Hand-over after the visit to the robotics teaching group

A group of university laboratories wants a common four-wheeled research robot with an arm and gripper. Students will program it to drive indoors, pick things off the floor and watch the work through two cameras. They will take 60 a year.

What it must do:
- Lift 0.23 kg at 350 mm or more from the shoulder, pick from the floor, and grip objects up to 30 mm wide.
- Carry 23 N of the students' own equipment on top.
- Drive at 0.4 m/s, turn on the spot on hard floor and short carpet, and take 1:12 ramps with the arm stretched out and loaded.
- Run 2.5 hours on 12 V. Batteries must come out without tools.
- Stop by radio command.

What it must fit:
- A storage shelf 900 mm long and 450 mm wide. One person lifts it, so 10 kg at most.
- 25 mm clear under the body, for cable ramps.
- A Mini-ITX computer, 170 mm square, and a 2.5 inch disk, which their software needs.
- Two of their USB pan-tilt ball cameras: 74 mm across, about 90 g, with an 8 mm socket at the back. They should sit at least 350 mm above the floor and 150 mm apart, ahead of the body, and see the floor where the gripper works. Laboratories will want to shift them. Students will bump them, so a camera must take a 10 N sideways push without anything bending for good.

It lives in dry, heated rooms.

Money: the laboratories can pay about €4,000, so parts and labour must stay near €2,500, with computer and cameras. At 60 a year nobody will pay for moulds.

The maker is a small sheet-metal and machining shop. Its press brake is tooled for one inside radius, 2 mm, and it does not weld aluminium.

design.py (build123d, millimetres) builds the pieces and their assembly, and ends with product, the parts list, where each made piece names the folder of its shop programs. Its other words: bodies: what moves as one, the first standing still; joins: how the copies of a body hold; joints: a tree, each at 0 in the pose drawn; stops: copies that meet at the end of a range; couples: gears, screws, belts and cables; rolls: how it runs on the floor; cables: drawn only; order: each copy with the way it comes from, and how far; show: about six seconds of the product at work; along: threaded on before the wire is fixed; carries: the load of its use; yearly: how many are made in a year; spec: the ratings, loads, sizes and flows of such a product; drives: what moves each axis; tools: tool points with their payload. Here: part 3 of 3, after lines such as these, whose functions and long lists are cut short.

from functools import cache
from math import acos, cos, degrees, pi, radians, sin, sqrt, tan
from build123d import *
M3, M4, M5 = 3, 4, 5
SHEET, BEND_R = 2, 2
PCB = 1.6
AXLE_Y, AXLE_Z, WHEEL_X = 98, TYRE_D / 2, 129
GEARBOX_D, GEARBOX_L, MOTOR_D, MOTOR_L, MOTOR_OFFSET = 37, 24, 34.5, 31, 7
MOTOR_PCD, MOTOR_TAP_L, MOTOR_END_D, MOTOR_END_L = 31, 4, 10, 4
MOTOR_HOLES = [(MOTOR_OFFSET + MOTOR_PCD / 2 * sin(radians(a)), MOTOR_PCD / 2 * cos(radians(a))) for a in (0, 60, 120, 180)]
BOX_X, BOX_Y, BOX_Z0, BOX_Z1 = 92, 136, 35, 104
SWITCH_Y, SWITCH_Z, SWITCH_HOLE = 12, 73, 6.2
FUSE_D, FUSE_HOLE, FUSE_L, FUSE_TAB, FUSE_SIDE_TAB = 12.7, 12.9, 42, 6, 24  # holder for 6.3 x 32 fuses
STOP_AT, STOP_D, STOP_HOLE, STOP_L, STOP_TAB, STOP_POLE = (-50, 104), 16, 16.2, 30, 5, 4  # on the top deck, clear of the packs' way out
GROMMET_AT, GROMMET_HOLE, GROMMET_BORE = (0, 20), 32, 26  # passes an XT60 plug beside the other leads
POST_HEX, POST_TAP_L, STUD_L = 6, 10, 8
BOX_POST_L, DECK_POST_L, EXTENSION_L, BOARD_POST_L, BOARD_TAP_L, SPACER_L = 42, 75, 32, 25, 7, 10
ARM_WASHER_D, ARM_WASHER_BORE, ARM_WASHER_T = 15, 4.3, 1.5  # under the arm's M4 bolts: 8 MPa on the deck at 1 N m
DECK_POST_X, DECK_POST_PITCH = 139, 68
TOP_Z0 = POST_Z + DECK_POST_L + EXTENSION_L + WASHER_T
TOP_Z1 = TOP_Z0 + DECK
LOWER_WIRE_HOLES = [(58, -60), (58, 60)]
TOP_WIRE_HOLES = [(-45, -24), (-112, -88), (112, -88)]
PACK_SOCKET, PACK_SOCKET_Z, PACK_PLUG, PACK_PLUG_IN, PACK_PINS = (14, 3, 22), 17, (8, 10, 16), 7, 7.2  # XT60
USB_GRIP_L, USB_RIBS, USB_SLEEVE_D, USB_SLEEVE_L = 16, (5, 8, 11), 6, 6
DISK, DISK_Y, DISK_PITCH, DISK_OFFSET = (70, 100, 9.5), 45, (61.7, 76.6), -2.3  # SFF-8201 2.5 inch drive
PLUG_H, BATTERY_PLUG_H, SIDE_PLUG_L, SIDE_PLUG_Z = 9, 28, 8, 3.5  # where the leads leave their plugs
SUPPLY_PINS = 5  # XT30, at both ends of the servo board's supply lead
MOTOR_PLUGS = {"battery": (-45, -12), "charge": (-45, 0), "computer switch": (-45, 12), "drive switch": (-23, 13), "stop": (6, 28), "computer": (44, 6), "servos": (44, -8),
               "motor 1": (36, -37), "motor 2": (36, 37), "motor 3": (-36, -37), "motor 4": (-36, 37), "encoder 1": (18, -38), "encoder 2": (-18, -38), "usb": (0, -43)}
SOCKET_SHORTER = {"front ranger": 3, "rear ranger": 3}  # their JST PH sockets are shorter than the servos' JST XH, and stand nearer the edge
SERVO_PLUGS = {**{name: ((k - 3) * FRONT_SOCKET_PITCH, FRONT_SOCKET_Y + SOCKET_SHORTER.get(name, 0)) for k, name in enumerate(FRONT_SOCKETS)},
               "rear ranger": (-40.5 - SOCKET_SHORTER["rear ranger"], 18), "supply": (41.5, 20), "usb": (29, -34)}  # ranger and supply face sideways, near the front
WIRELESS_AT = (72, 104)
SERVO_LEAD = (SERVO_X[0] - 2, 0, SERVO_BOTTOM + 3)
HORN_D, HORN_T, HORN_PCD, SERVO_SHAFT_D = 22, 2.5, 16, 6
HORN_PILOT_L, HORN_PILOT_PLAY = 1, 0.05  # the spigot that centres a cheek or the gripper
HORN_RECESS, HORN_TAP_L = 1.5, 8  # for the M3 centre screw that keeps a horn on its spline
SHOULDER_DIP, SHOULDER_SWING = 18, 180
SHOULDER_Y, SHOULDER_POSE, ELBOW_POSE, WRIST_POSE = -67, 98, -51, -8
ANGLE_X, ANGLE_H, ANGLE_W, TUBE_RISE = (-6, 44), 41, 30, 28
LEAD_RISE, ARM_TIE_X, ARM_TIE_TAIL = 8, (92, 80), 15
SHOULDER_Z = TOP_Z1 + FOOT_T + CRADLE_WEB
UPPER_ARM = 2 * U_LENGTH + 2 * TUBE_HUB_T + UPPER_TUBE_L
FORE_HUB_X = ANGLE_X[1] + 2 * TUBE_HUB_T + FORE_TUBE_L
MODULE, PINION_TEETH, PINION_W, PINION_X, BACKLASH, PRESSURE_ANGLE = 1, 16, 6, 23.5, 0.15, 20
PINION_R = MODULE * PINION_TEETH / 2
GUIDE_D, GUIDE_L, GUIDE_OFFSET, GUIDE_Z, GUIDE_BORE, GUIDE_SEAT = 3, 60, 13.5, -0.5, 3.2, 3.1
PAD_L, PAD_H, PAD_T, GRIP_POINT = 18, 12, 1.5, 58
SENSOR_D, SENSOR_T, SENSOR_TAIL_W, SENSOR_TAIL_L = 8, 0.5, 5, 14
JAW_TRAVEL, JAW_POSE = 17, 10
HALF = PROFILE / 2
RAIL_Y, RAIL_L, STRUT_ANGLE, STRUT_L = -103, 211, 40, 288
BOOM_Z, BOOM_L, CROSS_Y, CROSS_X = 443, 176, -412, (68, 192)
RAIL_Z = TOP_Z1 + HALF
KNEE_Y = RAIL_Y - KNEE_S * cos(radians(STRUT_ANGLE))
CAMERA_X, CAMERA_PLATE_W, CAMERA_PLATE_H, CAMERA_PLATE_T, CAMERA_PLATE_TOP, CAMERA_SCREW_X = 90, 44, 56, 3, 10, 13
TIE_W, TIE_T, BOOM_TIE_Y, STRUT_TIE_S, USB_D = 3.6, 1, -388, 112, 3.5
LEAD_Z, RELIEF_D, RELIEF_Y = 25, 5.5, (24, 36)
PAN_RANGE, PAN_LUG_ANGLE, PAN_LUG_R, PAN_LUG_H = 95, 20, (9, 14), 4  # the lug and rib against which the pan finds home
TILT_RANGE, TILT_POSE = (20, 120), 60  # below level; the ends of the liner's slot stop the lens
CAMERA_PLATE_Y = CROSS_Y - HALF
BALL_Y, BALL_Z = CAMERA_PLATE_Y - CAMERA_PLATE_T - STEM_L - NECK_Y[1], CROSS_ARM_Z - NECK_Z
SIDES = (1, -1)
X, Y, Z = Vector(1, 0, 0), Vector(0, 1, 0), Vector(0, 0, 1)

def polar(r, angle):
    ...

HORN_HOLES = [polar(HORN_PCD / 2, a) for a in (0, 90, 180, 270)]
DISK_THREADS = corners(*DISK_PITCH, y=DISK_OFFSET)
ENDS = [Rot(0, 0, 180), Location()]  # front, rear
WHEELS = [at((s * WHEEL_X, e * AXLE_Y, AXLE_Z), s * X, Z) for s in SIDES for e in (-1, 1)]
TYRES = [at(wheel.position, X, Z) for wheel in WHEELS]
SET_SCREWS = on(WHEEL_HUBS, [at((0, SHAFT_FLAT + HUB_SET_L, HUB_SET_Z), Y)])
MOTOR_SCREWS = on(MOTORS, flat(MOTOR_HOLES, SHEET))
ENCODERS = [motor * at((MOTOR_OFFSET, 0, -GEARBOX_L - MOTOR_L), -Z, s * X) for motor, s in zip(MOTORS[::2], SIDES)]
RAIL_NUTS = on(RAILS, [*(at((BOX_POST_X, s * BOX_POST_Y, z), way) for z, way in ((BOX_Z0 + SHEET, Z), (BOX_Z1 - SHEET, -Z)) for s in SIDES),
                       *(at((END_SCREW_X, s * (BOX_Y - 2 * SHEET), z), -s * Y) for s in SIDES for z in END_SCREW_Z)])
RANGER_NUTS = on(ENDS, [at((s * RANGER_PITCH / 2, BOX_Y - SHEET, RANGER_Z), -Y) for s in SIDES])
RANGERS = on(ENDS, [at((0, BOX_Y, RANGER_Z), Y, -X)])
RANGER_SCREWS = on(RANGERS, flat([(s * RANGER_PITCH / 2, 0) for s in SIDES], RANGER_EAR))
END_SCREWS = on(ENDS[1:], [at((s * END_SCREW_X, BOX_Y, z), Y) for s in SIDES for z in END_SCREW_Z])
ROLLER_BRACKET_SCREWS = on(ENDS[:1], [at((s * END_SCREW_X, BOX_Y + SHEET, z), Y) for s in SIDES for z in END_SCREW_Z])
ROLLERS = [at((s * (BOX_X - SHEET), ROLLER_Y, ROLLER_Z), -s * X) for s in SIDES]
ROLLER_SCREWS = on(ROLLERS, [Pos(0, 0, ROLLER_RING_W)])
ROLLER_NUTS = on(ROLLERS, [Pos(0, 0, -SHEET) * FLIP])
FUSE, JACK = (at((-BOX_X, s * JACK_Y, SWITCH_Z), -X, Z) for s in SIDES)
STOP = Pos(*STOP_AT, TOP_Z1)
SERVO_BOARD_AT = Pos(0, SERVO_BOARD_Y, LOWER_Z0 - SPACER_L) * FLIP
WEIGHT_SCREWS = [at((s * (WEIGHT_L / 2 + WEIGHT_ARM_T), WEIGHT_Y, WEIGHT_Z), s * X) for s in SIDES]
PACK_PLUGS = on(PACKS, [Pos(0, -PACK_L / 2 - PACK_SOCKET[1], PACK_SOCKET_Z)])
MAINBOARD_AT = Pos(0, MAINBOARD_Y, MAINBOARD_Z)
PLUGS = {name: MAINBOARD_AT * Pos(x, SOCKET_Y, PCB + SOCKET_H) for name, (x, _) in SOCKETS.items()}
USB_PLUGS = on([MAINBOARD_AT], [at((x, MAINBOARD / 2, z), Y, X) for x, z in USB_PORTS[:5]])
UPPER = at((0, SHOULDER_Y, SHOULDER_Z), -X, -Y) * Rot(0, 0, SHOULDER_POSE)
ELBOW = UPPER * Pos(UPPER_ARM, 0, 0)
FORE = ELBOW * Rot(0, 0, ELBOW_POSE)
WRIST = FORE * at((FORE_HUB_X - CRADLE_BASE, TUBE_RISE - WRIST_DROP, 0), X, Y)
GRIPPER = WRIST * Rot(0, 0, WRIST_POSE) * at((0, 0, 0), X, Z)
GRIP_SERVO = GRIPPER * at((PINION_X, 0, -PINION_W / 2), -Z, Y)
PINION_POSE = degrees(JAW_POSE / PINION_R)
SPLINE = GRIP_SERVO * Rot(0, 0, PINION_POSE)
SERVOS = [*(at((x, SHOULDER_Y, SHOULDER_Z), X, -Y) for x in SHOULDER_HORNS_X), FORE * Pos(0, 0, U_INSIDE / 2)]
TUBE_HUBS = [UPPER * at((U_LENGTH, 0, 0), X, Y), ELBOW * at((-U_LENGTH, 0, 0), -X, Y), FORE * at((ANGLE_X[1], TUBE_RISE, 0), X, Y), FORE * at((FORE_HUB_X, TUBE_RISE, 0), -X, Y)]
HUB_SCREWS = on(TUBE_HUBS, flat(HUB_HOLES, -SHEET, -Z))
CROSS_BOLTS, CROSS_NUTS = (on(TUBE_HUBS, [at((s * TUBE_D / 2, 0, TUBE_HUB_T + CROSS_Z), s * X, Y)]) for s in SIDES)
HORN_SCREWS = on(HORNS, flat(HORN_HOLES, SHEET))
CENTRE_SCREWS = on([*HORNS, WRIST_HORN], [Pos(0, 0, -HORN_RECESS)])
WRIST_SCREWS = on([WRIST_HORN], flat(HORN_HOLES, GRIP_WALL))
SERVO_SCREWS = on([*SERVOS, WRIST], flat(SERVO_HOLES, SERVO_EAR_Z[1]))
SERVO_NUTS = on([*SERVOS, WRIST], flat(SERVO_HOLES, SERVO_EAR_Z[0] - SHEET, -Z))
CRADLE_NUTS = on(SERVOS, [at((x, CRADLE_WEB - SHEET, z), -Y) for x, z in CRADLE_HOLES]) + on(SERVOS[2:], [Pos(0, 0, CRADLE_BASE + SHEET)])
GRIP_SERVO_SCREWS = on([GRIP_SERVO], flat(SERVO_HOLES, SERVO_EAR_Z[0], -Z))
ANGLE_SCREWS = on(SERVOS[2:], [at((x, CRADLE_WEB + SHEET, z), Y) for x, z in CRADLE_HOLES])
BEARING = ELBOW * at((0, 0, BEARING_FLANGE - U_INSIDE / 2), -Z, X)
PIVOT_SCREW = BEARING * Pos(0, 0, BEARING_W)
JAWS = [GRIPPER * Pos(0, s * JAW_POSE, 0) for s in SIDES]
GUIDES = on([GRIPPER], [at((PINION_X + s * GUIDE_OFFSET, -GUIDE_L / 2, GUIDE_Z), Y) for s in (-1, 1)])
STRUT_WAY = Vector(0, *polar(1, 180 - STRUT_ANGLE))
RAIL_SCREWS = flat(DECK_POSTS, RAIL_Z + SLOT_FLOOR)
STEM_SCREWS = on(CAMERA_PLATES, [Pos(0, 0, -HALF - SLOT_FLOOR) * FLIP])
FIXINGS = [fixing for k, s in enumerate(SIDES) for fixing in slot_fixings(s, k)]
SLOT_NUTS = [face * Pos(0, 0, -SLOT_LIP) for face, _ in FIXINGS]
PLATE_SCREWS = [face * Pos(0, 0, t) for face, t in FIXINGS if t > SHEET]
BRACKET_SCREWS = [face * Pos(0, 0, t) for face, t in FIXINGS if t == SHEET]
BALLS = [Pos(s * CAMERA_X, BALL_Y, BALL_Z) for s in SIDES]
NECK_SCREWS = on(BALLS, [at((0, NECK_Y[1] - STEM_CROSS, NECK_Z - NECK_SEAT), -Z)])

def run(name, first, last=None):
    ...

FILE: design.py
def point(frame, *offset):
    return [round(v, 3) for v in (frame * Pos(*(offset or (0, 0, 0)))).position]


def way(frame, local=Z):
    return [round(v, 6) for v in (frame * Pos(local)).position - frame.position]


def put(copies, side=None, travel=30):
    step = {"put": [copies] if isinstance(copies, str) else copies}
    return {**step, "from": list(side), "travel": travel} if side else step


def each(name, places, first, last=None, travel=20, local=Z):
    """A step for each copy, which comes along its own axis."""
    return [put(f"{name}-{k}", way(places[k - 1], local), travel) for k in range(first, (last or first) + 1)]


def group(name, *steps):
    return {"group": name, "steps": list(steps)}


def tapped(d, pitch, points, z0, z1, male=False):
    return [{"male": male, "d": d, "pitch": pitch, "from": [x, y, z0], "to": [x, y, z1]} for x, y in points]


def made(folder, material, finish):
    return {"folder": folder, "material": material, "finish": finish}


def unit(name, finish, grams, material="steel", **more):
    return {"bought": name, "finish": finish, "grams": grams, "material": material, **more}


def standoff(length, material, grams, stud, tapped_l=POST_TAP_L):
    foot = tapped(M3, 0.5, [(0, 0)], 0, -STUD_L if stud else tapped_l, stud)
    return unit(f"hexagon standoff M3 x {length}, {material}, {'male' if stud else 'female'}-female", "zinc steel" if material == "steel" else material, grams, material,
                threads=foot + tapped(M3, 0.5, [(0, 0)], length, length - tapped_l))


SHEET_ALLOY, BAR_ALLOY, PROFILE_ALLOY = "aluminium 5052-H32", "aluminium 6061-T6", "aluminium 6063-T6"
BLACK, DECK_GREY, PROFILE_GREY, BRIGHT = "black plastic", "#4a4c52 plastic", "#84878e anodised", "aluminium"
GEARMOTOR = "DC gear motor 37 mm, 12 V, 50:1, 120 rpm free, 0.9 N m at 1.5 A stall"
ARM_SERVO = "high-torque standard servo, steel gears, two ball bearings, 6 V, 2.0 N m at 2.5 A stall, 50 rpm free, 180 degrees of travel, with eyelets and spigoted disc horn"
WRIST_SERVO = "standard servo, 6 V, 0.4 N m at 0.8 A stall, with eyelets and spigoted disc horn"
GRIP_SERVO_NAME = "standard servo, 6 V, 0.4 N m at 0.8 A stall, with eyelets, 24-tooth spline"
WEBCAM = "pan-tilt USB webcam, 74 mm ball, with a stepper gear motor on each axis, 5 V 0.5 A, and its lead"
WHEEL = "model-truck wheel 120 x 60 for a 12 mm hexagon, tyre glued on, with foam insert"
PIVOT_BEARING = "flanged ball bearing F693ZZ 3 x 8 x 4"
HORN_THREADS = tapped(M3, 0.5, HORN_HOLES, 0, -HORN_T) + tapped(M3, 0.5, [(0, 0)], -HORN_RECESS, -HORN_RECESS - HORN_TAP_L)
WHEEL_NAMES = ["front left wheel", "rear left wheel", "front right wheel", "rear right wheel"]
SIDE_NAMES = ["left", "right"]
JAW_RATIO = radians(PINION_R)

pieces = {
    "Left rail": made("left_rail", SHEET_ALLOY, "black anodised"),
    "Right rail": made("right_rail", SHEET_ALLOY, "black anodised"),
    "End rail": made("end_rail", SHEET_ALLOY, "black anodised"),
    "Left roller bracket": made("left_roller_bracket", SHEET_ALLOY, "black anodised"),
    "Right roller bracket": made("right_roller_bracket", SHEET_ALLOY, "black anodised"),
    "Floor": made("floor", "PC", BLACK),
    "Lid": made("lid", "PC", BLACK),
    "Wheel hub": made("wheel_hub", BAR_ALLOY, BRIGHT),
    "Motor board": made("motor_board", "FR4", "green plastic"),
    "Servo board": made("servo_board", "FR4", "green plastic"),
    "Lower deck": made("lower_deck", "ABS", DECK_GREY),
    "Top deck": made("top_deck", "ABS", DECK_GREY),
    "Counterweight arm": made("counterweight_arm", SHEET_ALLOY, "black anodised"),
    "Counterweight": made("counterweight", "brass C360", "brass"),
    "Arm foot": made("arm_foot", SHEET_ALLOY, BRIGHT),
    "Servo cradle": made("servo_cradle", SHEET_ALLOY, BRIGHT),
    "Wrist cradle": made("wrist_cradle", SHEET_ALLOY, BRIGHT),
    "U bracket": made("u_bracket", SHEET_ALLOY, BRIGHT),
    "Forearm angle": made("forearm_angle", SHEET_ALLOY, BRIGHT),
    "Tube hub": made("tube_hub", BAR_ALLOY, BRIGHT),
    "Upper arm tube": made("upper_arm_tube", BAR_ALLOY, BRIGHT),
    "Forearm tube": made("forearm_tube", BAR_ALLOY, BRIGHT),
    "Pivot spacer": made("pivot_spacer", "brass C360", "brass"),
    "Gripper body": made("gripper_body", "resin", BLACK),
    "Left jaw": made("left_jaw", "resin", BLACK),
    "Right jaw": made("right_jaw", "resin", BLACK),
    "Finger pad": made("finger_pad", "rubber NR", "black rubber"),
    "Pinion": made("pinion", "brass C360", "brass"),
    "Deck rail": made("deck_rail", PROFILE_ALLOY, PROFILE_GREY),
    "Strut": made("strut", PROFILE_ALLOY, PROFILE_GREY),
    "Boom": made("boom", PROFILE_ALLOY, PROFILE_GREY),
    "Cross arm": made("cross_arm", PROFILE_ALLOY, PROFILE_GREY),
    "Foot plate": made("foot_plate", SHEET_ALLOY, PROFILE_GREY),
    "Knee plate": made("knee_plate", SHEET_ALLOY, PROFILE_GREY),
    "Corner bracket": made("corner_bracket", SHEET_ALLOY, PROFILE_GREY),
    "Camera plate": made("camera_plate", SHEET_ALLOY, PROFILE_GREY),
    "Camera stem": made("camera_stem", BAR_ALLOY, BRIGHT),
    "Rim": unit(WHEEL, "#38383c plastic", 34, "PA6"),
    "Tyre insert": unit(WHEEL, "grey foam", 12, "foam"),
    "Tyre": unit(WHEEL, "black rubber", 110, "rubber"),
    "Box post": standoff(BOX_POST_L, "steel", 10, True),
    "Deck post": standoff(DECK_POST_L, "aluminium", 6, False),
    "Post extension": standoff(EXTENSION_L, "steel", 7.7, True),
    "Board post": standoff(BOARD_POST_L, "aluminium", 1.9, False, BOARD_TAP_L),
    **{name: unit("large washer ISO 7093 M3", "zinc steel", 0.35) for name in ("Post washer", "Counterweight arm washer")},
    "Arm washer": unit(f"mudguard washer {ARM_WASHER_BORE} x {ARM_WASHER_D} x {ARM_WASHER_T}", "zinc steel", 1.9),
    "Camera shell": unit(WEBCAM, "gloss black plastic", 42, "ABS"),
    "Camera dome": unit(WEBCAM, "clear", 14, "PC"),
    "Camera liner": unit(WEBCAM, "#5c5c60 plastic", 24, "ABS"),
    "Camera module": unit(WEBCAM, BLACK, 12, "ABS"),
    "Gearmotor": unit(GEARMOTOR, "steel", 185, threads=tapped(M3, 0.5, MOTOR_HOLES, 0, -MOTOR_TAP_L)),
    "Gearmotor shaft": unit(GEARMOTOR, "steel", 7),
    "Encoder": unit("quadrature motor encoder 5 V, 100 counts", BLACK, 6, "ABS"),
    "Infrared ranger": unit("infrared distance sensor GP2D12, 5 V", BLACK, 4, "ABS"),
    "Ranger plug": unit("keyed plug JST PH, three poles", "white plastic", 0.3, "PA6"),
    "Switch": unit("toggle switch 28 V 6 A", "#b01820 plastic", 5, "PA6", threads=tapped(6, 0.75, [(0, 0)], -SHEET, 6, True)),
    "Switch nut": unit("panel nut M6 x 0.75", "#b01820 paint", 0.6, threads=tapped(6, 0.75, [(0, 0)], 0, 2)),
    "Stop button": unit("latching stop button 16 mm, pull to release, one break contact, for panels up to 6 mm", "#b01820 plastic", 20, "PA6", threads=tapped(STOP_D, 1, [(0, 0)], 0, -12, True)),
    "Stop button nut": unit("panel nut M16 x 1", "steel", 2.6, threads=tapped(STOP_D, 1, [(0, 0)], 0, 3)),
    "Roller": unit("ball-bearing roller 25 x 7 with nylon tyre, for an M5 screw", BLACK, 8, "PA6"),
    "Roller nut": unit("lock nut M5 with nylon ring", "zinc steel", 1.4, threads=tapped(M5, 0.8, [(0, 0)], 0, 5)),
    "Charge socket": {"bought": "JACK 5.5x2.1"},
    "Socket nut": {"bought": "ISO4035 M8x1"},
    "Fuse holder": unit("panel fuse holder 6.3 x 32 with fuse 15 A", BLACK, 12, "PA6", threads=tapped(FUSE_D, 1.06, [(0, 0)], 0, -10, True)),
    "Fuse holder nut": unit("panel nut 1/2-24", "steel", 2, threads=tapped(FUSE_D, 1.06, [(0, 0)], 0, 3)),
    "Grommet": unit(f"rubber grommet for a {GROMMET_HOLE} mm hole", "black rubber", 3, "rubber"),
    "Spacer": unit("hexagon spacer M3 x 10, tapped through", "brass", 1.6, "brass", threads=tapped(M3, 0.5, [(0, 0)], 0, SPACER_L)),
    "Battery": unit("NiMH battery pack 6 V 10 Ah, five D cells, with resettable fuse and thermal cut-out", BLACK, 720, "PVC"),
    "Battery plug": unit("keyed plug XT60", BLACK, 4, "PA6"),
    "Battery strap": unit("hook-and-loop strap 20 mm", BLACK, 3, "PA6", flexible=True),
    "Disk": unit("hard disk 2.5 inch, 5 V 2.5 W", "steel", 100, threads=tapped(M3, 0.5, DISK_THREADS, 0, 4)),
    "Mainboard": unit("Mini-ITX mainboard 1.5 GHz, 18 W", "#1d3a28 plastic", 300, "FR4"),
    "Cooler": unit("processor cooler with fan 12 V 1 W", "black anodised", 90, "aluminium"),
    "Memory module": unit("memory module DIMM 1 GB", "#1d3a28 plastic", 18, "FR4"),
    "Computer converter": unit("plug-in ATX converter 80 W, input 6 to 24 V", "#e4dcc4 plastic", 30, "PA6"),
    "Disk plug": unit("keyed plug of the disk lead", "#b8323c plastic", 8, "PA6"),
    "Header plug": unit("keyed plug of the disk's supply lead", "#c8a030 plastic", 3, "PA6"),
    "USB plug": unit("moulded USB-A plug", BLACK, 5, "PVC"),
    "Wireless stick": unit("USB wireless network adapter 5 V, with adhesive pad", BLACK, 20, "ABS"),
    "Marker": unit("self-adhesive motion capture marker 16 mm", "#b4b2ae plastic", 2, "ABS"),
    "Arm servo": unit(ARM_SERVO, BLACK, 56, "PA6"),
    "Arm servo horn": unit(ARM_SERVO, BRIGHT, 4, "aluminium", threads=HORN_THREADS),
    "Wrist servo": unit(WRIST_SERVO, BLACK, 42, "PA6"),
    "Wrist servo horn": unit(WRIST_SERVO, BRIGHT, 4, "aluminium", threads=HORN_THREADS),
    "Gripper servo": unit(GRIP_SERVO_NAME, BLACK, 42, "PA6"),
    "Gripper servo spline": unit(GRIP_SERVO_NAME, "brass", 2, "brass", threads=tapped(M3, 0.5, [(0, 0)], -0.3, -PINION_W)),
    "Bearing outer ring": unit(PIVOT_BEARING, "steel", 0.7),
    "Bearing inner ring": unit(PIVOT_BEARING, "steel", 0.3),
    "Grip sensor": unit("force-sensing resistor 8 mm, self-adhesive", "grey plastic", 0.2, "PET"),
    "Slot nut": unit("T-slot nut M5, 25 series, with sprung ball", "zinc steel", 3.6, threads=tapped(M5, 0.8, [(0, 0)], 0, -4)),
    "Cable tie": unit("cable tie 3.6 mm", "white plastic", 0.6, "PA6", flexible=True),
    "Upper arm tie": unit("cable tie 3.6 mm, short", BLACK, 0.4, "PA6", flexible=True),
    "Forearm tie": unit("cable tie 3.6 mm, short, cut off", BLACK, 0.3, "PA6", flexible=True),
    "Post tie": unit("cable tie 3.6 mm, short, white", "white plastic", 0.3, "PA6", flexible=True),
    # The arm bolts, the counterweight's and its arms' screws, the motor, set, wheel, post, rail, stem, horn, centre, hub, wrist, pivot and pinion screws and the posts' studs have a nylon locking patch on the thread
    # So have the floor, spacer, deck and disk screws, which hold only a panel, a board or the disk, and are seated on the plastic at 0.12 N m (12 MPa)
    **{name: {"bought": size} for size, names in {
        "CLINCH M3": ["Clinch nut", "Cradle nut"], "ISO10511 M3": ["Servo nut", "Cross nut"], "ISO7089 M3": ["Pinion washer"], "ISO7089 M4": ["Wheel washer"],
        "ISO7380 M3x5": ["Motor screw", "Horn screw", "Pinion screw"],
        "ISO7380 M3x6": ["End rail screw", "Ranger screw", "Board screw", "Angle screw", "Hub screw", "Wrist screw", "Centre screw"],
        "ISO7380 M3x8": ["Floor screw", "Spacer screw", "Disk screw", "Neck screw", "Roller bracket screw"], "ISO7380 M3x10": ["Deck screw", "Servo screw", "Pivot screw"],
        "ISO7380 M3x12": ["Post screw", "Counterweight arm screw"], "ISO7380 M3x16": ["Cross bolt"], "ISO7380 M4x12": ["Wheel screw", "Arm bolt"],
        "ISO7380 M5x8": ["Bracket screw"], "ISO7380 M5x10": ["Plate screw"], "ISO7380 M5x12": ["Counterweight screw"], "ISO7380 M5x16": ["Roller screw"],
        "ISO4762 M3x25": ["Stem screw"], "ISO4762 M3x30": ["Rail screw"], "ISO10642 M3x10": ["Cradle screw"], "ISO4026 M3x4": ["Hub set screw"],
        "TAPPING 2.9x9.5": ["Gripper servo screw"], "ISO2338 3x60": ["Guide rod"]}.items() for name in names},
}
for name in ("Ranger screw", "Post screw", "Servo screw"):
    pieces[name]["finish"] = "zinc steel"

bodies = {
    "chassis": ["Left rail-1"],
    **{name: [f"{piece}-{k}" for piece in ("Tyre", "Tyre insert", "Rim", "Wheel hub", "Gearmotor shaft", "Hub set screw", "Wheel washer", "Wheel screw")] for k, name in enumerate(WHEEL_NAMES, 1)},
    "upper arm": [*run("U bracket", 1, 2), *run("Arm servo horn", 1, 3), *run("Centre screw", 1, 3), *run("Horn screw", 1, 12), *run("Tube hub", 1, 2), *run("Hub screw", 1, 8), "Upper arm tube-1",
                  *run("Cross bolt", 1, 2), *run("Cross nut", 1, 2), "Bearing outer ring-1", "Upper arm tie-1"],
    "forearm": ["Servo cradle-3", "Arm servo-3", *run("Servo screw", 9, 16), *run("Servo nut", 9, 16), *run("Cradle nut", 9, 13),
                "Bearing inner ring-1", "Pivot spacer-1", "Pivot screw-1", "Forearm angle-1", *run("Angle screw", 1, 4),
                *run("Tube hub", 3, 4), *run("Hub screw", 9, 16), "Forearm tube-1", *run("Cross bolt", 3, 4), *run("Cross nut", 3, 4), "Wrist cradle-1", "Wrist servo-1", "Forearm tie-1"],
    "gripper": ["Gripper body-1", "Wrist servo horn-1", "Centre screw-4", *run("Wrist screw", 1, 4), "Gripper servo-1", *run("Gripper servo screw", 1, 4), *run("Guide rod", 1, 2)],
    "pinion": ["Pinion-1", "Gripper servo spline-1", "Pinion washer-1", "Pinion screw-1"],
    "left jaw": ["Left jaw-1", "Finger pad-1"],
    "right jaw": ["Right jaw-1", "Finger pad-2", "Grip sensor-1"],
    **{f"{side} yoke": [f"Camera liner-{k}"] for k, side in enumerate(SIDE_NAMES, 1)},
    **{f"{side} lens": [f"Camera module-{k}"] for k, side in enumerate(SIDE_NAMES, 1)},
}

joins = [
    *([f"Clinch nut-{k}", rail, "press"] for k, rail in enumerate(["Left rail-1"] * 8 + ["Right rail-1"] * 8 + ["End rail-1"] * 2 + ["End rail-2"] * 2, 1)),
    *([f"Cradle nut-{k}", f"Servo cradle-{cradle_}", "press"] for k, cradle_ in enumerate([1] * 4 + [2] * 4 + [3] * 5, 1)),
    *([f"Encoder-{k}", f"Gearmotor-{2 * k - 1}", "press"] for k in (1, 2)),  # its disc, inside, sits on the motor's tail shaft
    *([f"Battery strap-{k}", f"Battery-{(k + 1) // 2}", "tie"] for k in range(1, 5)),  # closed by hook and loop
    # Plugs and memory hold by their sprung contacts and latches, and pull out by hand
    *([plug, "Mainboard-1", "press"] for plug in ["Memory module-1", "Computer converter-1", "Disk plug-1", "Header plug-1", *run("USB plug", 1, 5)]),
    *([f"Battery plug-{k}", f"Battery-{k}", "press"] for k in (1, 2)),
    *([f"Ranger plug-{k}", f"Infrared ranger-{k}", "press"] for k in (1, 2)),
    ["Cooler-1", "Mainboard-1", "glue"],  # it comes with the mainboard, on a heat pad and two push pins
    ["Wireless stick-1", "Top deck-1", "glue"],
    *([f"Marker-{k}", base, "glue"] for k, base in enumerate(["Lower deck-1", "Lower deck-1", "Boom-1", "Boom-2", "Deck rail-1"], 1)),
    *([f"Cable tie-{k}", member_, "tie"] for k, member_ in enumerate(["Boom-1", "Strut-1", "Boom-2", "Strut-2"], 1)),
    ["Upper arm tie-1", "Upper arm tube-1", "tie"], ["Forearm tie-1", "Forearm tube-1", "tie"], ["Post tie-1", "Post extension-3", "tie"],
    ["Bearing outer ring-1", "U bracket-2", "glue"],  # retaining compound
    *([f"Guide rod-{k}", "Gripper body-1", "glue"] for k in (1, 2)),
    ["Finger pad-1", "Left jaw-1", "glue"], ["Finger pad-2", "Right jaw-1", "glue"], ["Grip sensor-1", "Right jaw-1", "glue"],
]


def hinge(name, base, moves, frame, axis=Z, reach=None):
    return {"name": name, "type": "hinge", "on": base, "moves": moves, "at": point(frame), "axis": way(frame, axis), **({"range": list(reach)} if reach else {})}


joints = [
    *(hinge(name, "chassis", name, place) for name, place in zip(WHEEL_NAMES, TYRES)),
    hinge("shoulder", "chassis", "upper arm", UPPER, reach=(-SHOULDER_DIP - SHOULDER_POSE, SHOULDER_SWING - SHOULDER_DIP - SHOULDER_POSE)),
    hinge("elbow", "upper arm", "forearm", ELBOW, reach=(-135 - ELBOW_POSE, 45 - ELBOW_POSE)),
    hinge("wrist", "forearm", "gripper", WRIST, reach=(-90 - WRIST_POSE, 90 - WRIST_POSE)),
    hinge("grip", "gripper", "pinion", SPLINE, reach=(-PINION_POSE, JAW_TRAVEL / JAW_RATIO - PINION_POSE)),
    *({"name": f"{side} jaw", "type": "slide", "on": "gripper", "moves": f"{side} jaw", "at": point(guide, 0, 0, GUIDE_L / 2), "axis": way(GRIPPER, s * Y), "range": [-JAW_POSE, JAW_TRAVEL - JAW_POSE]}
      for side, s, guide in zip(SIDE_NAMES, SIDES, GUIDES)),
    *(hinge(f"{side} pan", "chassis", f"{side} yoke", ball, reach=(-PAN_RANGE, PAN_RANGE)) for side, ball in zip(SIDE_NAMES, BALLS)),
    *(hinge(f"{side} tilt", f"{side} yoke", f"{side} lens", ball, X, [tilt - TILT_POSE for tilt in TILT_RANGE]) for side, ball in zip(SIDE_NAMES, BALLS)),
]

# Servos are rated at half of stall, the gearmotors at what they give at 73 rpm
# With its payload and held level, the arm asks 1.8 N m of the shoulder and 0.85 N m of the elbow: 1.1 A a servo
# The rear wheels would then lift at 1.9 m/s2, or at 1.1 down a 1:12 slope, so the motor board ramps every start, stop and reversal at 0.8 m/s2; only a turn on the spot gets peak torque
# It also holds the speed to 0.46 m/s, downhill too: near the motors' free 120 rpm a sill would throw the robot over its tip rollers
drives = [
    *({"joint": name, "by": [f"Gearmotor-{k}", f"Gearmotor shaft-{k}"], "rated": 0.35, "peak": 0.9, "speed": 440} for k, name in enumerate(WHEEL_NAMES, 1)),
    {"joint": "shoulder", "by": ["Arm servo-1", "Arm servo horn-1"], "rated": 2.0, "peak": 4.0, "speed": 90},  # both shoulder servos drive, and are rated together
    {"joint": "elbow", "by": ["Arm servo-3", "Arm servo horn-3"], "rated": 1.0, "peak": 2.0, "speed": 250},
    {"joint": "wrist", "by": ["Wrist servo-1", "Wrist servo horn-1"], "rated": 0.2, "peak": 0.4, "speed": 300},
    {"joint": "grip", "by": ["Gripper servo-1", "Gripper servo spline-1"], "rated": 0.2, "peak": 0.4, "speed": 120},
    *({"joint": f"{side} {axis}", "by": [f"Camera {part}-{k}" for part in parts], "rated": 0.02, "peak": 0.03, "speed": 60}
      for k, side in enumerate(SIDE_NAMES, 1) for axis, parts in (("pan", ("shell", "liner")), ("tilt", ("liner", "module")))),
]


def rail_steps(k):
    inward = -SIDES[k - 1] * X
    return [put(f"{SIDE_NAMES[k - 1].title()} rail-1"), *each("Clinch nut", RAIL_NUTS, 8 * k - 7, 8 * k, 8),
            *(put([f"Gearmotor-{m}", f"Gearmotor shaft-{m}"], inward, 50) for m in (2 * k - 1, 2 * k)),
            *each("Motor screw", MOTOR_SCREWS, 8 * k - 7, 8 * k), put(f"Encoder-{k}", inward)]


def end_steps(k):
    return [group(f"end {k}", put(f"End rail-{k}"), *each("Clinch nut", RAIL_NUTS + RANGER_NUTS, 15 + 2 * k, 16 + 2 * k),
                  *each("Infrared ranger", RANGERS, k), *each("Ranger screw", RANGER_SCREWS, 2 * k - 1, 2 * k), put(f"Ranger plug-{k}", Z)),
            put(f"@end {k}", way(ENDS[k - 1], Y), 50)]


def tube_steps(tube, k):
    return [put(tube), *each("Tube hub", TUBE_HUBS, k, k + 1, local=-Z), *each("Cross bolt", CROSS_BOLTS, k, k + 1), *each("Cross nut", CROSS_NUTS, k, k + 1)]


def servo_steps(copies, frame, k):
    """The two screws beside the web go first, while a spanner has room at their nuts; the horn's centre screw goes in before a cheek or the gripper covers it."""
    return [put(copies, way(frame, -Y)), *(step for n in (4 * k - 2, 4 * k, 4 * k - 3, 4 * k - 1) for step in each("Servo screw", SERVO_SCREWS, n) + each("Servo nut", SERVO_NUTS, n, travel=8)),
            *each("Centre screw", CENTRE_SCREWS, k)]


def cradle_group(k, last_nut):
    return group(f"cradle {k}", put(f"Servo cradle-{k}"), *each("Cradle nut", CRADLE_NUTS, 4 * k - 3, last_nut, 8))


def onto_spigot(copies, aside, side):
    """In from the side, and then along the joint's axis, so that the horn's spigot enters the cheek."""
    return {"put": [copies], "path": [[round(v, 3) for v in Vector(aside) * (HORN_PILOT_L + 0.2)], [round(v, 3) for v in Vector(side) * 60]]}


def outrigger_steps(k):
    out, n, m = SIDES[k - 1] * X, len(FIXINGS) // 2 * (k - 1), len(PLATE_SCREWS) // 2 * (k - 1)

    def nuts(first, last, travel):
        return each("Slot nut", SLOT_NUTS, n + first, n + last, travel, X)

    def screws(first, last):
        return each("Plate screw", PLATE_SCREWS, m + first, m + last)

    return [group(f"boom {k}", put(f"Boom-{k}"), *nuts(5, 6, BOOM_L), *nuts(9, 10, BOOM_L)),
            group(f"cross arm {k}", put(f"Cross arm-{k}"), put(run("Slot nut", n + 11, n + 14), out, 130), put(f"Camera plate-{k}", -Y), *screws(9, 10),
                  put(f"Camera stem-{k}", -Y), *each("Stem screw", STEM_SCREWS, k, travel=40),
                  put(f"@boom {k}", Z), put(run("Corner bracket", 2 * k - 1, 2 * k), Z), *each("Bracket screw", BRACKET_SCREWS, 4 * k - 3, 4 * k)),
            group(f"strut {k}", put(f"Strut-{k}"), put(run("Slot nut", n + 3, n + 4) + run("Slot nut", n + 7, n + 8), STRUT_WAY, STRUT_L), put(f"Knee plate-{k}", out), *screws(7, 8),
                  put(f"@cross arm {k}", -Y), *screws(5, 6), put(f"Foot plate-{k}", out), *screws(3, 4)),
            put(f"Deck rail-{k}", Z), *each("Rail screw", RAIL_SCREWS, 3 * k - 2, 3 * k, 40), put(run("Slot nut", n + 1, n + 2), -Y, 60),
            put(f"@strut {k}", -Y, 70), *screws(1, 2), put([f"Camera {part}-{k}" for part in ("shell", "dome", "liner", "module")], -Y), *each("Neck screw", NECK_SCREWS, k),
            *({"put": [tie], "in_place": "tied"} for tie in run("Cable tie", 2 * k - 1, 2 * k))]


def wheel_steps(k):
    out = way(WHEELS[k - 1])
    return [put(f"Wheel hub-{k}", out), *each("Hub set screw", SET_SCREWS, k, travel=12),
            put([f"{part}-{k}" for part in ("Rim", "Tyre", "Tyre insert")], out, 70), put(f"Wheel washer-{k}", out), put(f"Wheel screw-{k}", out)]


order = [
    *rail_steps(1), put(run("Switch", 1, 2), -X, 40), put(run("Switch nut", 1, 2), X),
    group("right side", *rail_steps(2), put(["Charge socket-1", "Fuse holder-1"], -X, 40), put(["Socket nut-1", "Fuse holder nut-1"], X, 40)),
    *end_steps(1), put("Left roller bracket-1", -Y), *each("Roller bracket screw", ROLLER_BRACKET_SCREWS, 3, 4), put("@right side", Y, 280),
    put("Right roller bracket-1", -Y), *each("Roller bracket screw", ROLLER_BRACKET_SCREWS, 1, 2),
    *each("Roller", ROLLERS, 1, 2), *each("Roller screw", ROLLER_SCREWS, 1, 2), *each("Roller nut", ROLLER_NUTS, 1, 2),
    *end_steps(2), *each("End rail screw", END_SCREWS, 1, 4),
    group("floor", put("Floor-1"), put(run("Spacer", 1, 4), Z), put(run("Spacer screw", 1, 4), -Z), put("Motor board-1", Z), put(run("Board screw", 1, 4), Z)),
    put("@floor", -Z), put(run("Floor screw", 1, 4), -Z),
    group("lid", put("Lid-1"), put("Grommet-1", Z)), put("@lid", Z), put(run("Post washer", 25, 28), Z), put(run("Box post", 1, 4), Z),
    group("lower deck", put("Lower deck-1"), put(run("Spacer", 5, 8), -Z), put(run("Deck screw", 1, 4), Z), put("Servo board-1", -Z), put(run("Board screw", 5, 8), -Z),
          put("Disk-1", Z), put(run("Disk screw", 1, 4), -Z), put(run("Counterweight arm", 1, 2), -Z), put(run("Counterweight arm washer", 1, 4), Z), put(run("Counterweight arm screw", 1, 4), Z),
          put(run("Post washer", 15, 24), Z), put(run("Board post", 1, 4) + run("Deck post", 1, 6), Z), put(run("Post washer", 1, 10), -Z), put(run("Post screw", 1, 10), -Z),
          put(run("Post extension", 1, 6), Z)),
    put(run("Post washer", 29, 32), Z), put("@lower deck", Z), put(run("Post washer", 11, 14), Z), put(run("Post screw", 11, 14), Z),
    put("Counterweight-1", Y), *each("Counterweight screw", WEIGHT_SCREWS, 1, 2),
    put("Mainboard-1", Z, 100), put(run("Board screw", 9, 12), Z), put(["Cooler-1", "Memory module-1", "Computer converter-1", "Disk plug-1", "Header plug-1"], Z), put(run("USB plug", 1, 5), Y),
    put(run("Marker", 1, 2), Z),
    group("upper arm", *tube_steps("Upper arm tube-1", 1), put("U bracket-1", way(UPPER, -X)), put("U bracket-2", way(UPPER, X)), *each("Hub screw", HUB_SCREWS, 1, 8),
          put(["Bearing outer ring-1", "Bearing inner ring-1"], way(BEARING, -Z), 10)),
    cradle_group(1, 4), cradle_group(2, 8), cradle_group(3, 13),
    group("inner servo", put("@cradle 1"), *servo_steps(["Arm servo-1", "Arm servo horn-1"], SERVOS[0], 1)),
    group("forearm", *tube_steps("Forearm tube-1", 3), put("Forearm angle-1", way(FORE, -X)), put("Wrist cradle-1", way(FORE, X)), *each("Hub screw", HUB_SCREWS, 9, 16),
          put("@cradle 3", way(FORE, -Y)), *each("Angle screw", ANGLE_SCREWS, 1, 4), *servo_steps(["Arm servo-3", "Arm servo horn-3"], SERVOS[2], 3),
          *servo_steps(["Wrist servo-1", "Wrist servo horn-1"], WRIST, 4)),
    group("left finger", put("Left jaw-1"), put("Finger pad-1", way(GRIPPER, -Y))),
    group("right finger", put("Right jaw-1"), put("Grip sensor-1", way(GRIPPER, Y)), put("Finger pad-2", way(GRIPPER, Y))),
    group("gripper drive", put(["Gripper servo-1", "Gripper servo spline-1"]), *(put(copy, way(SPLINE)) for copy in ("Pinion-1", "Pinion washer-1", "Pinion screw-1"))),
    group("arm", put("Arm foot-1"), put("@cradle 2", Z), put(run("Cradle screw", 5, 8), -Z), *servo_steps(["Arm servo-2", "Arm servo horn-2"], SERVOS[1], 2),
          onto_spigot("@upper arm", X, Z), *each("Horn screw", HORN_SCREWS, 5, 8), onto_spigot("@inner servo", -X, -Y), put(run("Cradle screw", 1, 4), -Z), *each("Horn screw", HORN_SCREWS, 1, 4),
          onto_spigot("@forearm", X, way(UPPER, X)), *each("Horn screw", HORN_SCREWS, 9, 12), put("Pivot spacer-1", way(FORE, -Y)), put("Pivot screw-1", way(PIVOT_SCREW)),
          put("Gripper body-1", way(WRIST)), *each("Wrist screw", WRIST_SCREWS, 1, 4, 50), put("@left finger", way(WRIST), 50), put("@right finger", way(WRIST), 50),
          put(run("Guide rod", 1, 2), way(GRIPPER, Y), 70), put("@gripper drive", way(GRIPPER)), *each("Gripper servo screw", GRIP_SERVO_SCREWS, 1, 4)),
    group("top deck", put("Top deck-1"), put("@arm", Z), put(run("Arm washer", 1, 4), -Z), put(run("Arm bolt", 1, 4), -Z), put("Wireless stick-1", Z),
          put("Stop button-1", Z, 40), put("Stop button nut-1", -Z, 40)),
    put(run("Post washer", 33, 38), Z), put("@top deck", Z), *({"put": [tie], "in_place": "tied"} for tie in ("Upper arm tie-1", "Forearm tie-1", "Post tie-1")),
    *outrigger_steps(1), *outrigger_steps(2), put(run("Marker", 3, 5), Z),
    *(step for k in range(1, 5) for step in wheel_steps(k)),
    # The packs go in last, straight from behind, as they are changed in service
    put(run("Battery", 1, 2), Y, 220),
    *({"put": [strap], "in_place": "tied"} for strap in run("Battery strap", 1, 4)), put(run("Battery plug", 1, 2), -Y),
]


def lead(d, colour, *legs):
    """A cable along polylines (body, frame, points) with rounded corners; it hangs slack from one to the next."""
    through = []
    for body, frame, stops in legs:
        stops = [(frame * Pos(p)).position for p in stops]
        ways = [(b - a).normalized() for a, b in zip(stops, stops[1:])]
        path = [(stops[0], ways[0])]
        for corner, before, after in zip(stops[1:], ways, ways[1:]):
            reach = 3.6 * d * tan(radians(before.get_angle(after) / 2))
            path += [(corner - before * reach, before), (corner + after * reach, after)]
        through += [[body, [round(v, 2) for v in p], [round(v, 4) for v in w]] for p, w in [*path, (stops[-1], ways[-1])]]
    return {"d": d, "finish": f"{colour} plastic", "through": through}


def ribbon(d, colours, *legs):
    """Cores side by side along one way."""
    cores = [lead(d, colour, *legs) for colour in colours]
    for k, core in enumerate(cores):
        aside = (k - (len(cores) - 1) / 2) * d / sqrt(3)
        core["through"] = [[body, [round(v + aside, 2) for v in p], w] for body, p, w in core["through"]]
    return cores


def fixed(*stops):
    return "chassis", Location(), stops


def motor_plug(name, rise, pin=0, height=PLUG_H):
    """Out of a plug of the motor board, straight up to the height rise."""
    x, y = MOTOR_PLUGS[name]
    return [(x + pin, y, BOX_Z0 + SPACER_L + PCB + height), (x + pin, y, rise)]


def servo_plug(name, reach, out=-Y):
    """Out of a plug at the servo board's edge, level for the length reach."""
    mouth = Vector(point(SERVO_BOARD_AT, *SERVO_PLUGS[name], PCB + SIDE_PLUG_Z)) + out * (SIDE_PLUG_L - SOCKET_SHORTER.get(name, 0))
    return [mouth, mouth + out * reach]


def shaft(centre, dx, dy, z0, z1):
    """Straight through a hole in a deck or the lid."""
    return [(centre[0] + dx, centre[1] + dy, z) for z in (z0, z1)]


def pack_pin(k, pole):
    """On both packs plus is the upper pin; minus lies at the chamfered side, as on every XT60."""
    return [point(PACK_PLUGS[k], 0, y, pole * PACK_PINS / 2) for y in (PACK_PLUG_IN, -PACK_PLUG[1] - 14)]


def usb_port(k, back):
    return [point(USB_PLUGS[k], 0, 0, back), point(USB_PLUGS[k], 0, 0, USB_GRIP_L + USB_SLEEVE_L)]


RED, YELLOW, DARK, WHITE, BROWN = "#c0281e", "#c8a838", "#1a1a1c", "#dcdcd8", "#6a4020"
TERMINAL_X = BOX_X - SHEET - GEARBOX_L - MOTOR_L - 5
FRONT_HOLE, REAR_HOLE = LOWER_WIRE_HOLES
LEFT_PACK, RIGHT_PACK, PLUS, MINUS = 0, 1, 1, -1
POLES, SERVO_CORES, CORE_D, LEAD_PITCH = ((RED, 1), (DARK, -1)), (YELLOW, RED, DARK), 1.1, 3


def motor_leads(k, s, e):
    y = e * AXLE_Y
    return [lead(1.4, RED, fixed(*motor_plug(f"motor {k}", 82, -2), (s * 18, y, 82), (s * TERMINAL_X, y, 82))),
            lead(1.4, DARK, fixed(*motor_plug(f"motor {k}", 72, 2), (s * 32, e * 52, 72), (s * 16, e * 72, 52), (s * 16, y, 52), (s * TERMINAL_X, y, 52)))]


def to_top_deck(name, k, top):
    """From the servo board's front edge, in a loop round the lower deck's, past the mainboard and up through the top deck."""
    dx, dy = polar(4.5, 60 * k)
    socket, ahead = servo_plug(name, 20)
    return [socket, ahead, (ahead.X, ahead.Y, 184), (-40 + 4 * k, -96, 216 + 3 * k), *shaft(TOP_WIRE_HOLES[0], dx, dy, 244 + k, top)]


def arm_lead(name, k, colours, *outer):
    """In a loop on the deck that lasts for the shoulder's whole swing, over the outer servo, and up the right side of the upper arm."""
    y = LEAD_PITCH * (k - 3.5)
    slack = [(-62, -4, TOP_Z1 + 9 + y), (-58, 20, TOP_Z1 + 8 + y), (-38, 18, TOP_Z1 + 9 + y), (-37, -8, TOP_Z1 + 22 + y)]
    return ribbon(CORE_D, colours, fixed(*to_top_deck(name, k, TOP_Z1 + 9 + y), *slack),
                  ("upper arm", UPPER, [(43, y + 18, 35), (58, y, 34), (72, y, LEAD_RISE), (100, y, LEAD_RISE), (108, y, 35), (UPPER_ARM - 30, y, 34)]), *outer)


def along_forearm(k, *more):
    z = LEAD_PITCH * (k - 4)
    return "forearm", FORE, [(4, 26 + z, 36), (24, 38 + z, 34), (40, 47 + z, 14), (54, 42 + z, 14), (68, TUBE_RISE + z, LEAD_RISE), (FORE_HUB_X - 26, TUBE_RISE + z, LEAD_RISE), *more]


def wrist_loop(k):
    """An arch over the wrist, long enough for a quarter turn each way."""
    z = 8 + LEAD_PITCH * (k - 4)
    return along_forearm(k, *((FORE_HUB_X + x, y + LEAD_PITCH * (k - 4), z) for x, y in ((-10, 42), (-3, 55), (26, 55), (35, 34))))


def camera_lead(k, s):
    x, ball = s * (DECK_POST_X - HALF - USB_D / 2 - 0.1), s * CAMERA_X
    foot, hole = Vector(x, RAIL_Y, RAIL_Z) + STRUT_WAY * 50, TOP_WIRE_HOLES[2 - k]
    return lead(USB_D, DARK, fixed((ball, BALL_Y + RELIEF_Y[1], BALL_Z + LEAD_Z), (ball, BALL_Y + 56, BALL_Z + LEAD_Z), (ball, CAMERA_PLATE_Y - 10, BOOM_Z + 16), (x - s * 8, CROSS_Y + 2, BOOM_Z + 17),
                                   (x, BOOM_TIE_Y - 6, BOOM_Z), (x, KNEE_Y, BOOM_Z), foot, *shaft(hole, 0, 0, TOP_Z1 + 34, TOP_Z0 - 26), (s * 70, -92, 232), (s * 70, 132, 232), *usb_port(3 - 2 * k, 44)))


# Electrics
#   Battery rail: two 6 V packs in series, 12 V 10 Ah, 14 A at most: left plus through the 15 A fuse to the motor board, left minus to right plus, right minus to the board
#     Feed and return share one grommet and one deck hole, which pass both packs' plugs: the harness is made on the bench, and the deck lifts off it
#   Computer rail: 12 V 2.5 A through a 5 A fuse, the front switch and the motor board's cut-off to the ATX converter, which feeds mainboard, fan and disk; the charge socket joins it behind that fuse
#     The motor board's controller gauges the battery on this rail, in either position of the rear switch: it warns at 11.2 V, and at 10.8 V has the arm parked and the computer shut down
#     At 10.2 V (1.02 V a cell) the cut-off drops this rail, and with it the relay, without any program; it stays off, at 13 uA, until the front switch is turned off and on
#   Drive rail: 12 V 11.5 A through a 16 A relay, whose tungsten pre-contact bears the capacitors' inrush (800 A for 0.2 ms)
#     Its coil hangs on the computer rail, behind a 0.5 A fuse, the rear switch and the stop button in series: either switch or the button stops wheels and arm, and only the front switch stops the computer too
#     The coil returns through a transistor, held on by a flip-flop that is fed from behind the button: it drops out whenever button or rear switch opens, without any program, and stays out when they close again
#     The controller sets it, by one pulse, on a start command sent by radio; on a stop sent by radio it brakes the wheels, and then clears it, which cuts wheels and arm
#     The button's lead pushes on to its tabs, and is pulled off there before the top deck is lifted
#   Wheel motors: 1.5 A each at stall, from a DRV8871 each on the motor board, limited to that; the encoders of the front motors go to its controller, which stops if commands cease for 0.5 s
#   Servo rails: two 6 V 5 A converters on the servo board, one for the shoulder pair, one for elbow, wrist and gripper
#   Rangers and grip sensor: 5 V from the servo board's controller, to its analogue inputs; one more input tells whether the drive rail is live
#     The rangers' leads have three-pole JST PH plugs, the servos' three-pole JST XH: neither fits the other's socket
#   USB, 5 V 0.5 A each: both boards, the wireless stick and both webcams, which drive their own pan and tilt
cables = [
    lead(2.6, RED, fixed(*pack_pin(LEFT_PACK, PLUS), (64, -104, 176), *shaft(FRONT_HOLE, 6, 0, 174, 118), *shaft(GROMMET_AT, -7, 2, 118, SWITCH_Z), point(FUSE, 0, 0, -FUSE_L - FUSE_TAB))),
    lead(2.6, RED, fixed(*(point(FUSE, x, 0, -FUSE_SIDE_TAB) for x in (FUSE_D / 2, 20)), *motor_plug("battery", SWITCH_Z + 20, 3.6, BATTERY_PLUG_H)[::-1])),
    lead(2.6, DARK, fixed(*pack_pin(RIGHT_PACK, MINUS), (52, -102, 170), *shaft(FRONT_HOLE, -6, 0, 170, 114), *shaft(GROMMET_AT, -7, -5, 124, 88), *motor_plug("battery", 88, -3.6, BATTERY_PLUG_H)[::-1])),
    lead(2.6, RED, fixed(*pack_pin(LEFT_PACK, MINUS), (20, -107, 163), *pack_pin(RIGHT_PACK, PLUS)[::-1])),
    *(lead(1.6, colour, fixed(point(JACK, 2 * s, 0, -13), point(JACK, 2 * s, 0, -24), (-62, 0, SWITCH_Z + 2 * s), *motor_plug("charge", SWITCH_Z + 2 * s, 2 * s)[::-1])) for colour, s in POLES),
    *(lead(1.6, RED, fixed((BOX_X - 18, -SWITCH_Y, SWITCH_Z + 3 * s), (10, -SWITCH_Y, SWITCH_Z + 3 * s), *motor_plug("computer switch", SWITCH_Z + 3 * s, -2 * s)[::-1])) for s in SIDES),
    *(lead(1.2, RED, fixed((BOX_X - 18, SWITCH_Y, SWITCH_Z + 3 * s), (50, SWITCH_Y, SWITCH_Z + 3 * s), *motor_plug("drive switch", 66 + s, -1.25 * s)[::-1])) for s in SIDES),
    *(lead(1.2, RED, fixed(*motor_plug("stop", 116 - 1.5 * s, 1.25 * s), *shaft(REAR_HOLE, 5 + 1.25 * s, 5, 116 - 1.5 * s, 165), (63 + 1.25 * s, 116, 165), (63 + 1.25 * s, 116, 222 + 1.5 * s),
                           (STOP_AT[0] + STOP_POLE * s, STOP_AT[1], 222 + 1.5 * s), point(STOP, STOP_POLE * s, 0, -STOP_L - STOP_TAB))) for s in SIDES),
    *(cable for k, (s, e) in enumerate([(s, e) for s in SIDES for e in (-1, 1)], 1) for cable in motor_leads(k, s, e)),
    *(lead(2.2, WHITE, fixed(point(place, 0, 17, 7), point(place, 0, 27, 7), (s * 16, -58, 70), *motor_plug(f"encoder {k}", 70)[::-1])) for k, (s, place) in enumerate(zip(SIDES, ENCODERS), 1)),
    *(lead(1.8, colour, fixed(*motor_plug("computer", 84, 2 * s), *shaft(GROMMET_AT, 4, 3 + 1.5 * s, 88, 124 + s), *shaft(FRONT_HOLE, 0, 2 * s, 124 + s, 166), (30, -92 - 2 * s, 166), (-24, -92 - 2 * s, 174),
                              (-34 + 4 * s, -90, 216), (-42 + 4 * s, -74, 216), point(PLUGS["power"], 5 + 4 * s, 0, 12))) for colour, s in POLES),
    *(lead(2.2, colour, fixed(*motor_plug("servos", 78 + 1.5 * s, s * SUPPLY_PINS / 2), *shaft(GROMMET_AT, 6.5 + 1.5 * s, -7, 82 + 1.5 * s, 119 - 1.5 * s), (76 + 2 * s, -36, 119 - 1.5 * s), (78 + 2 * s, -66 - s, 134),
                              *(p - Y * s * SUPPLY_PINS / 2 for p in servo_plug("supply", 14, X)[::-1]))) for colour, s in POLES),
    lead(USB_D, DARK, fixed((*MOTOR_PLUGS["usb"], 53), (0, -66, 53), (0, -66, 86), *shaft(GROMMET_AT, 0, 6.5, 86, 130), *shaft(REAR_HOLE, -3, 0, 130, 170), (40, 134, 170), *usb_port(4, 47))),
    lead(USB_D, WHITE, fixed(point(SERVO_BOARD_AT, *SERVO_PLUGS["usb"], 6), (29, 0, 135), *shaft(REAR_HOLE, 2, -3, 135, 174), (20, 140, 174), *usb_port(2, 53))),
    lead(USB_D, DARK, fixed((WIRELESS_AT[0] - 38, WIRELESS_AT[1], TOP_Z1 + 5), (16, WIRELESS_AT[1], TOP_Z1 + 3), (14, 140, TOP_Z1 + 3), (-20, 142, 215), *usb_port(0, 50))),
    lead(1.6, DARK, fixed(point(RANGERS[0], 0, 14, 4), (0, -BOX_Y - 4, 107), (0, -120, 111), *servo_plug("front ranger", 20)[::-1])),
    lead(1.6, DARK, fixed(point(RANGERS[1], 0, 14, 4), (0, BOX_Y + 4, 107), (-20, 112, 111), (-64, -50, 111), *servo_plug("rear ranger", 15, -X)[::-1])),
    lead(1.2, "#8c8c90", fixed(point(PLUGS["disk"], 0, 0, 14), point(PLUGS["disk"], 0, 0, 32), (16, 104, 224), (16, 104, 161), (16, DISK_Y + DISK[1] / 2, 161))),
    lead(1.8, YELLOW, fixed(point(PLUGS["panel"], 0, 0, 12), point(PLUGS["panel"], 0, 0, 21), (84, -92, 206), (68, -92, 176), (42, -30, 161), (42, 110, 161), (26, 110, 161), (26, DISK_Y + DISK[1] / 2, 161))),
    *(lead(1.2, colour, fixed(point(MAINBOARD_AT, 20, s, 28), point(MAINBOARD_AT, 50, s, 28), point(MAINBOARD_AT, 50, s, PCB))) for colour, s in POLES),
    *ribbon(CORE_D, SERVO_CORES, fixed(*to_top_deck("inner", 0, TOP_Z1 + 3), point(SERVOS[0], -44, 17, SERVO_LEAD[2]), point(SERVOS[0], -44, *SERVO_LEAD[1:]), point(SERVOS[0], *SERVO_LEAD))),
    *ribbon(CORE_D, SERVO_CORES, fixed(*to_top_deck("outer", 1, SHOULDER_Z), point(SERVOS[1], -26, *SERVO_LEAD[1:]), point(SERVOS[1], *SERVO_LEAD))),
    *arm_lead("elbow", 2, SERVO_CORES, ("forearm", SERVOS[2], [(-4, 26, 6), (-4, 26, -12), (-28, 14, -41), (-28, 0, -41), SERVO_LEAD])),
    *arm_lead("wrist", 3, SERVO_CORES, along_forearm(3, (FORE_HUB_X - 8, 20, 20), (FORE_HUB_X + 7, -44, 18), (FORE_HUB_X + 7, -44, 0), point(FORE.inverse() * WRIST, *SERVO_LEAD))),
    *arm_lead("gripper", 4, SERVO_CORES, wrist_loop(4), ("gripper", GRIP_SERVO, [(-24, -12, -41), (-24, 0, -41), SERVO_LEAD])),
    *arm_lead("sensor", 5, (BROWN, YELLOW), wrist_loop(5), ("gripper", GRIPPER, [(4, -36, 6), (36, -36, 0)]),
             ("right jaw", JAWS[1], [(GRIP_POINT - 8, -12, -22), (GRIP_POINT, -PAD_T - 1, -22), (GRIP_POINT, -PAD_T - 1, -SENSOR_TAIL_L)])),
    *(camera_lead(k, s) for k, s in enumerate(SIDES)),
]

product = {
    "name": "Four-wheeled research robot with arm and camera outriggers",
    "yearly": 60,
    "pieces": pieces,
    "bodies": bodies,
    "joins": joins,
    "joints": joints,
    "stops": [{"joint": f"{side} pan", "at": s * PAN_RANGE, "between": [f"Camera liner-{k}", f"Camera shell-{k}"]} for k, side in enumerate(SIDE_NAMES, 1) for s in SIDES],
    "drives": drives,
    "couples": [{"follows": f"{side} jaw", "drive": "grip", "ratio": JAW_RATIO, "between": [f"{side.title()} jaw-1", "Pinion-1"]} for side in SIDE_NAMES],
    "rolls": {"along": [0, -1, 0], "wheels": [[name, f"Tyre-{k}"] for k, name in enumerate(WHEEL_NAMES, 1)]},
    "tools": [{"on": "Gripper body-1", "at": point(GRIPPER, GRIP_POINT, 0, 0), "payload_kg": 0.23}],
    "carries": [{"on": ["Top deck-1"], "newtons": 23}],
    "cables": cables,
    "order": order,
    "show": [
        {"move": {"roll": 250, "left pan": 60, "right pan": -60}, "seconds": 1.5},
        {"move": {"shoulder": -114.5, "elbow": -18, "wrist": -WRIST_POSE, "grip": 46, "left pan": -40, "right pan": 40, "left tilt": 30, "right tilt": 30}, "seconds": 2},
        {"move": {"grip": -40}, "seconds": 0.7},
        {"move": {"shoulder": -20, "elbow": 30, "wrist": -80, "left tilt": -35, "right tilt": -35}, "seconds": 1.3},
        {"move": {"roll": 0, "shoulder": 0, "elbow": 0, "wrist": 0, "left pan": 0, "right pan": 0, "left tilt": 0, "right tilt": 0}, "seconds": 1.5},
    ],
    "spec": {"grams": 7700, "volts": 12, "run_hours": 2.5},
}
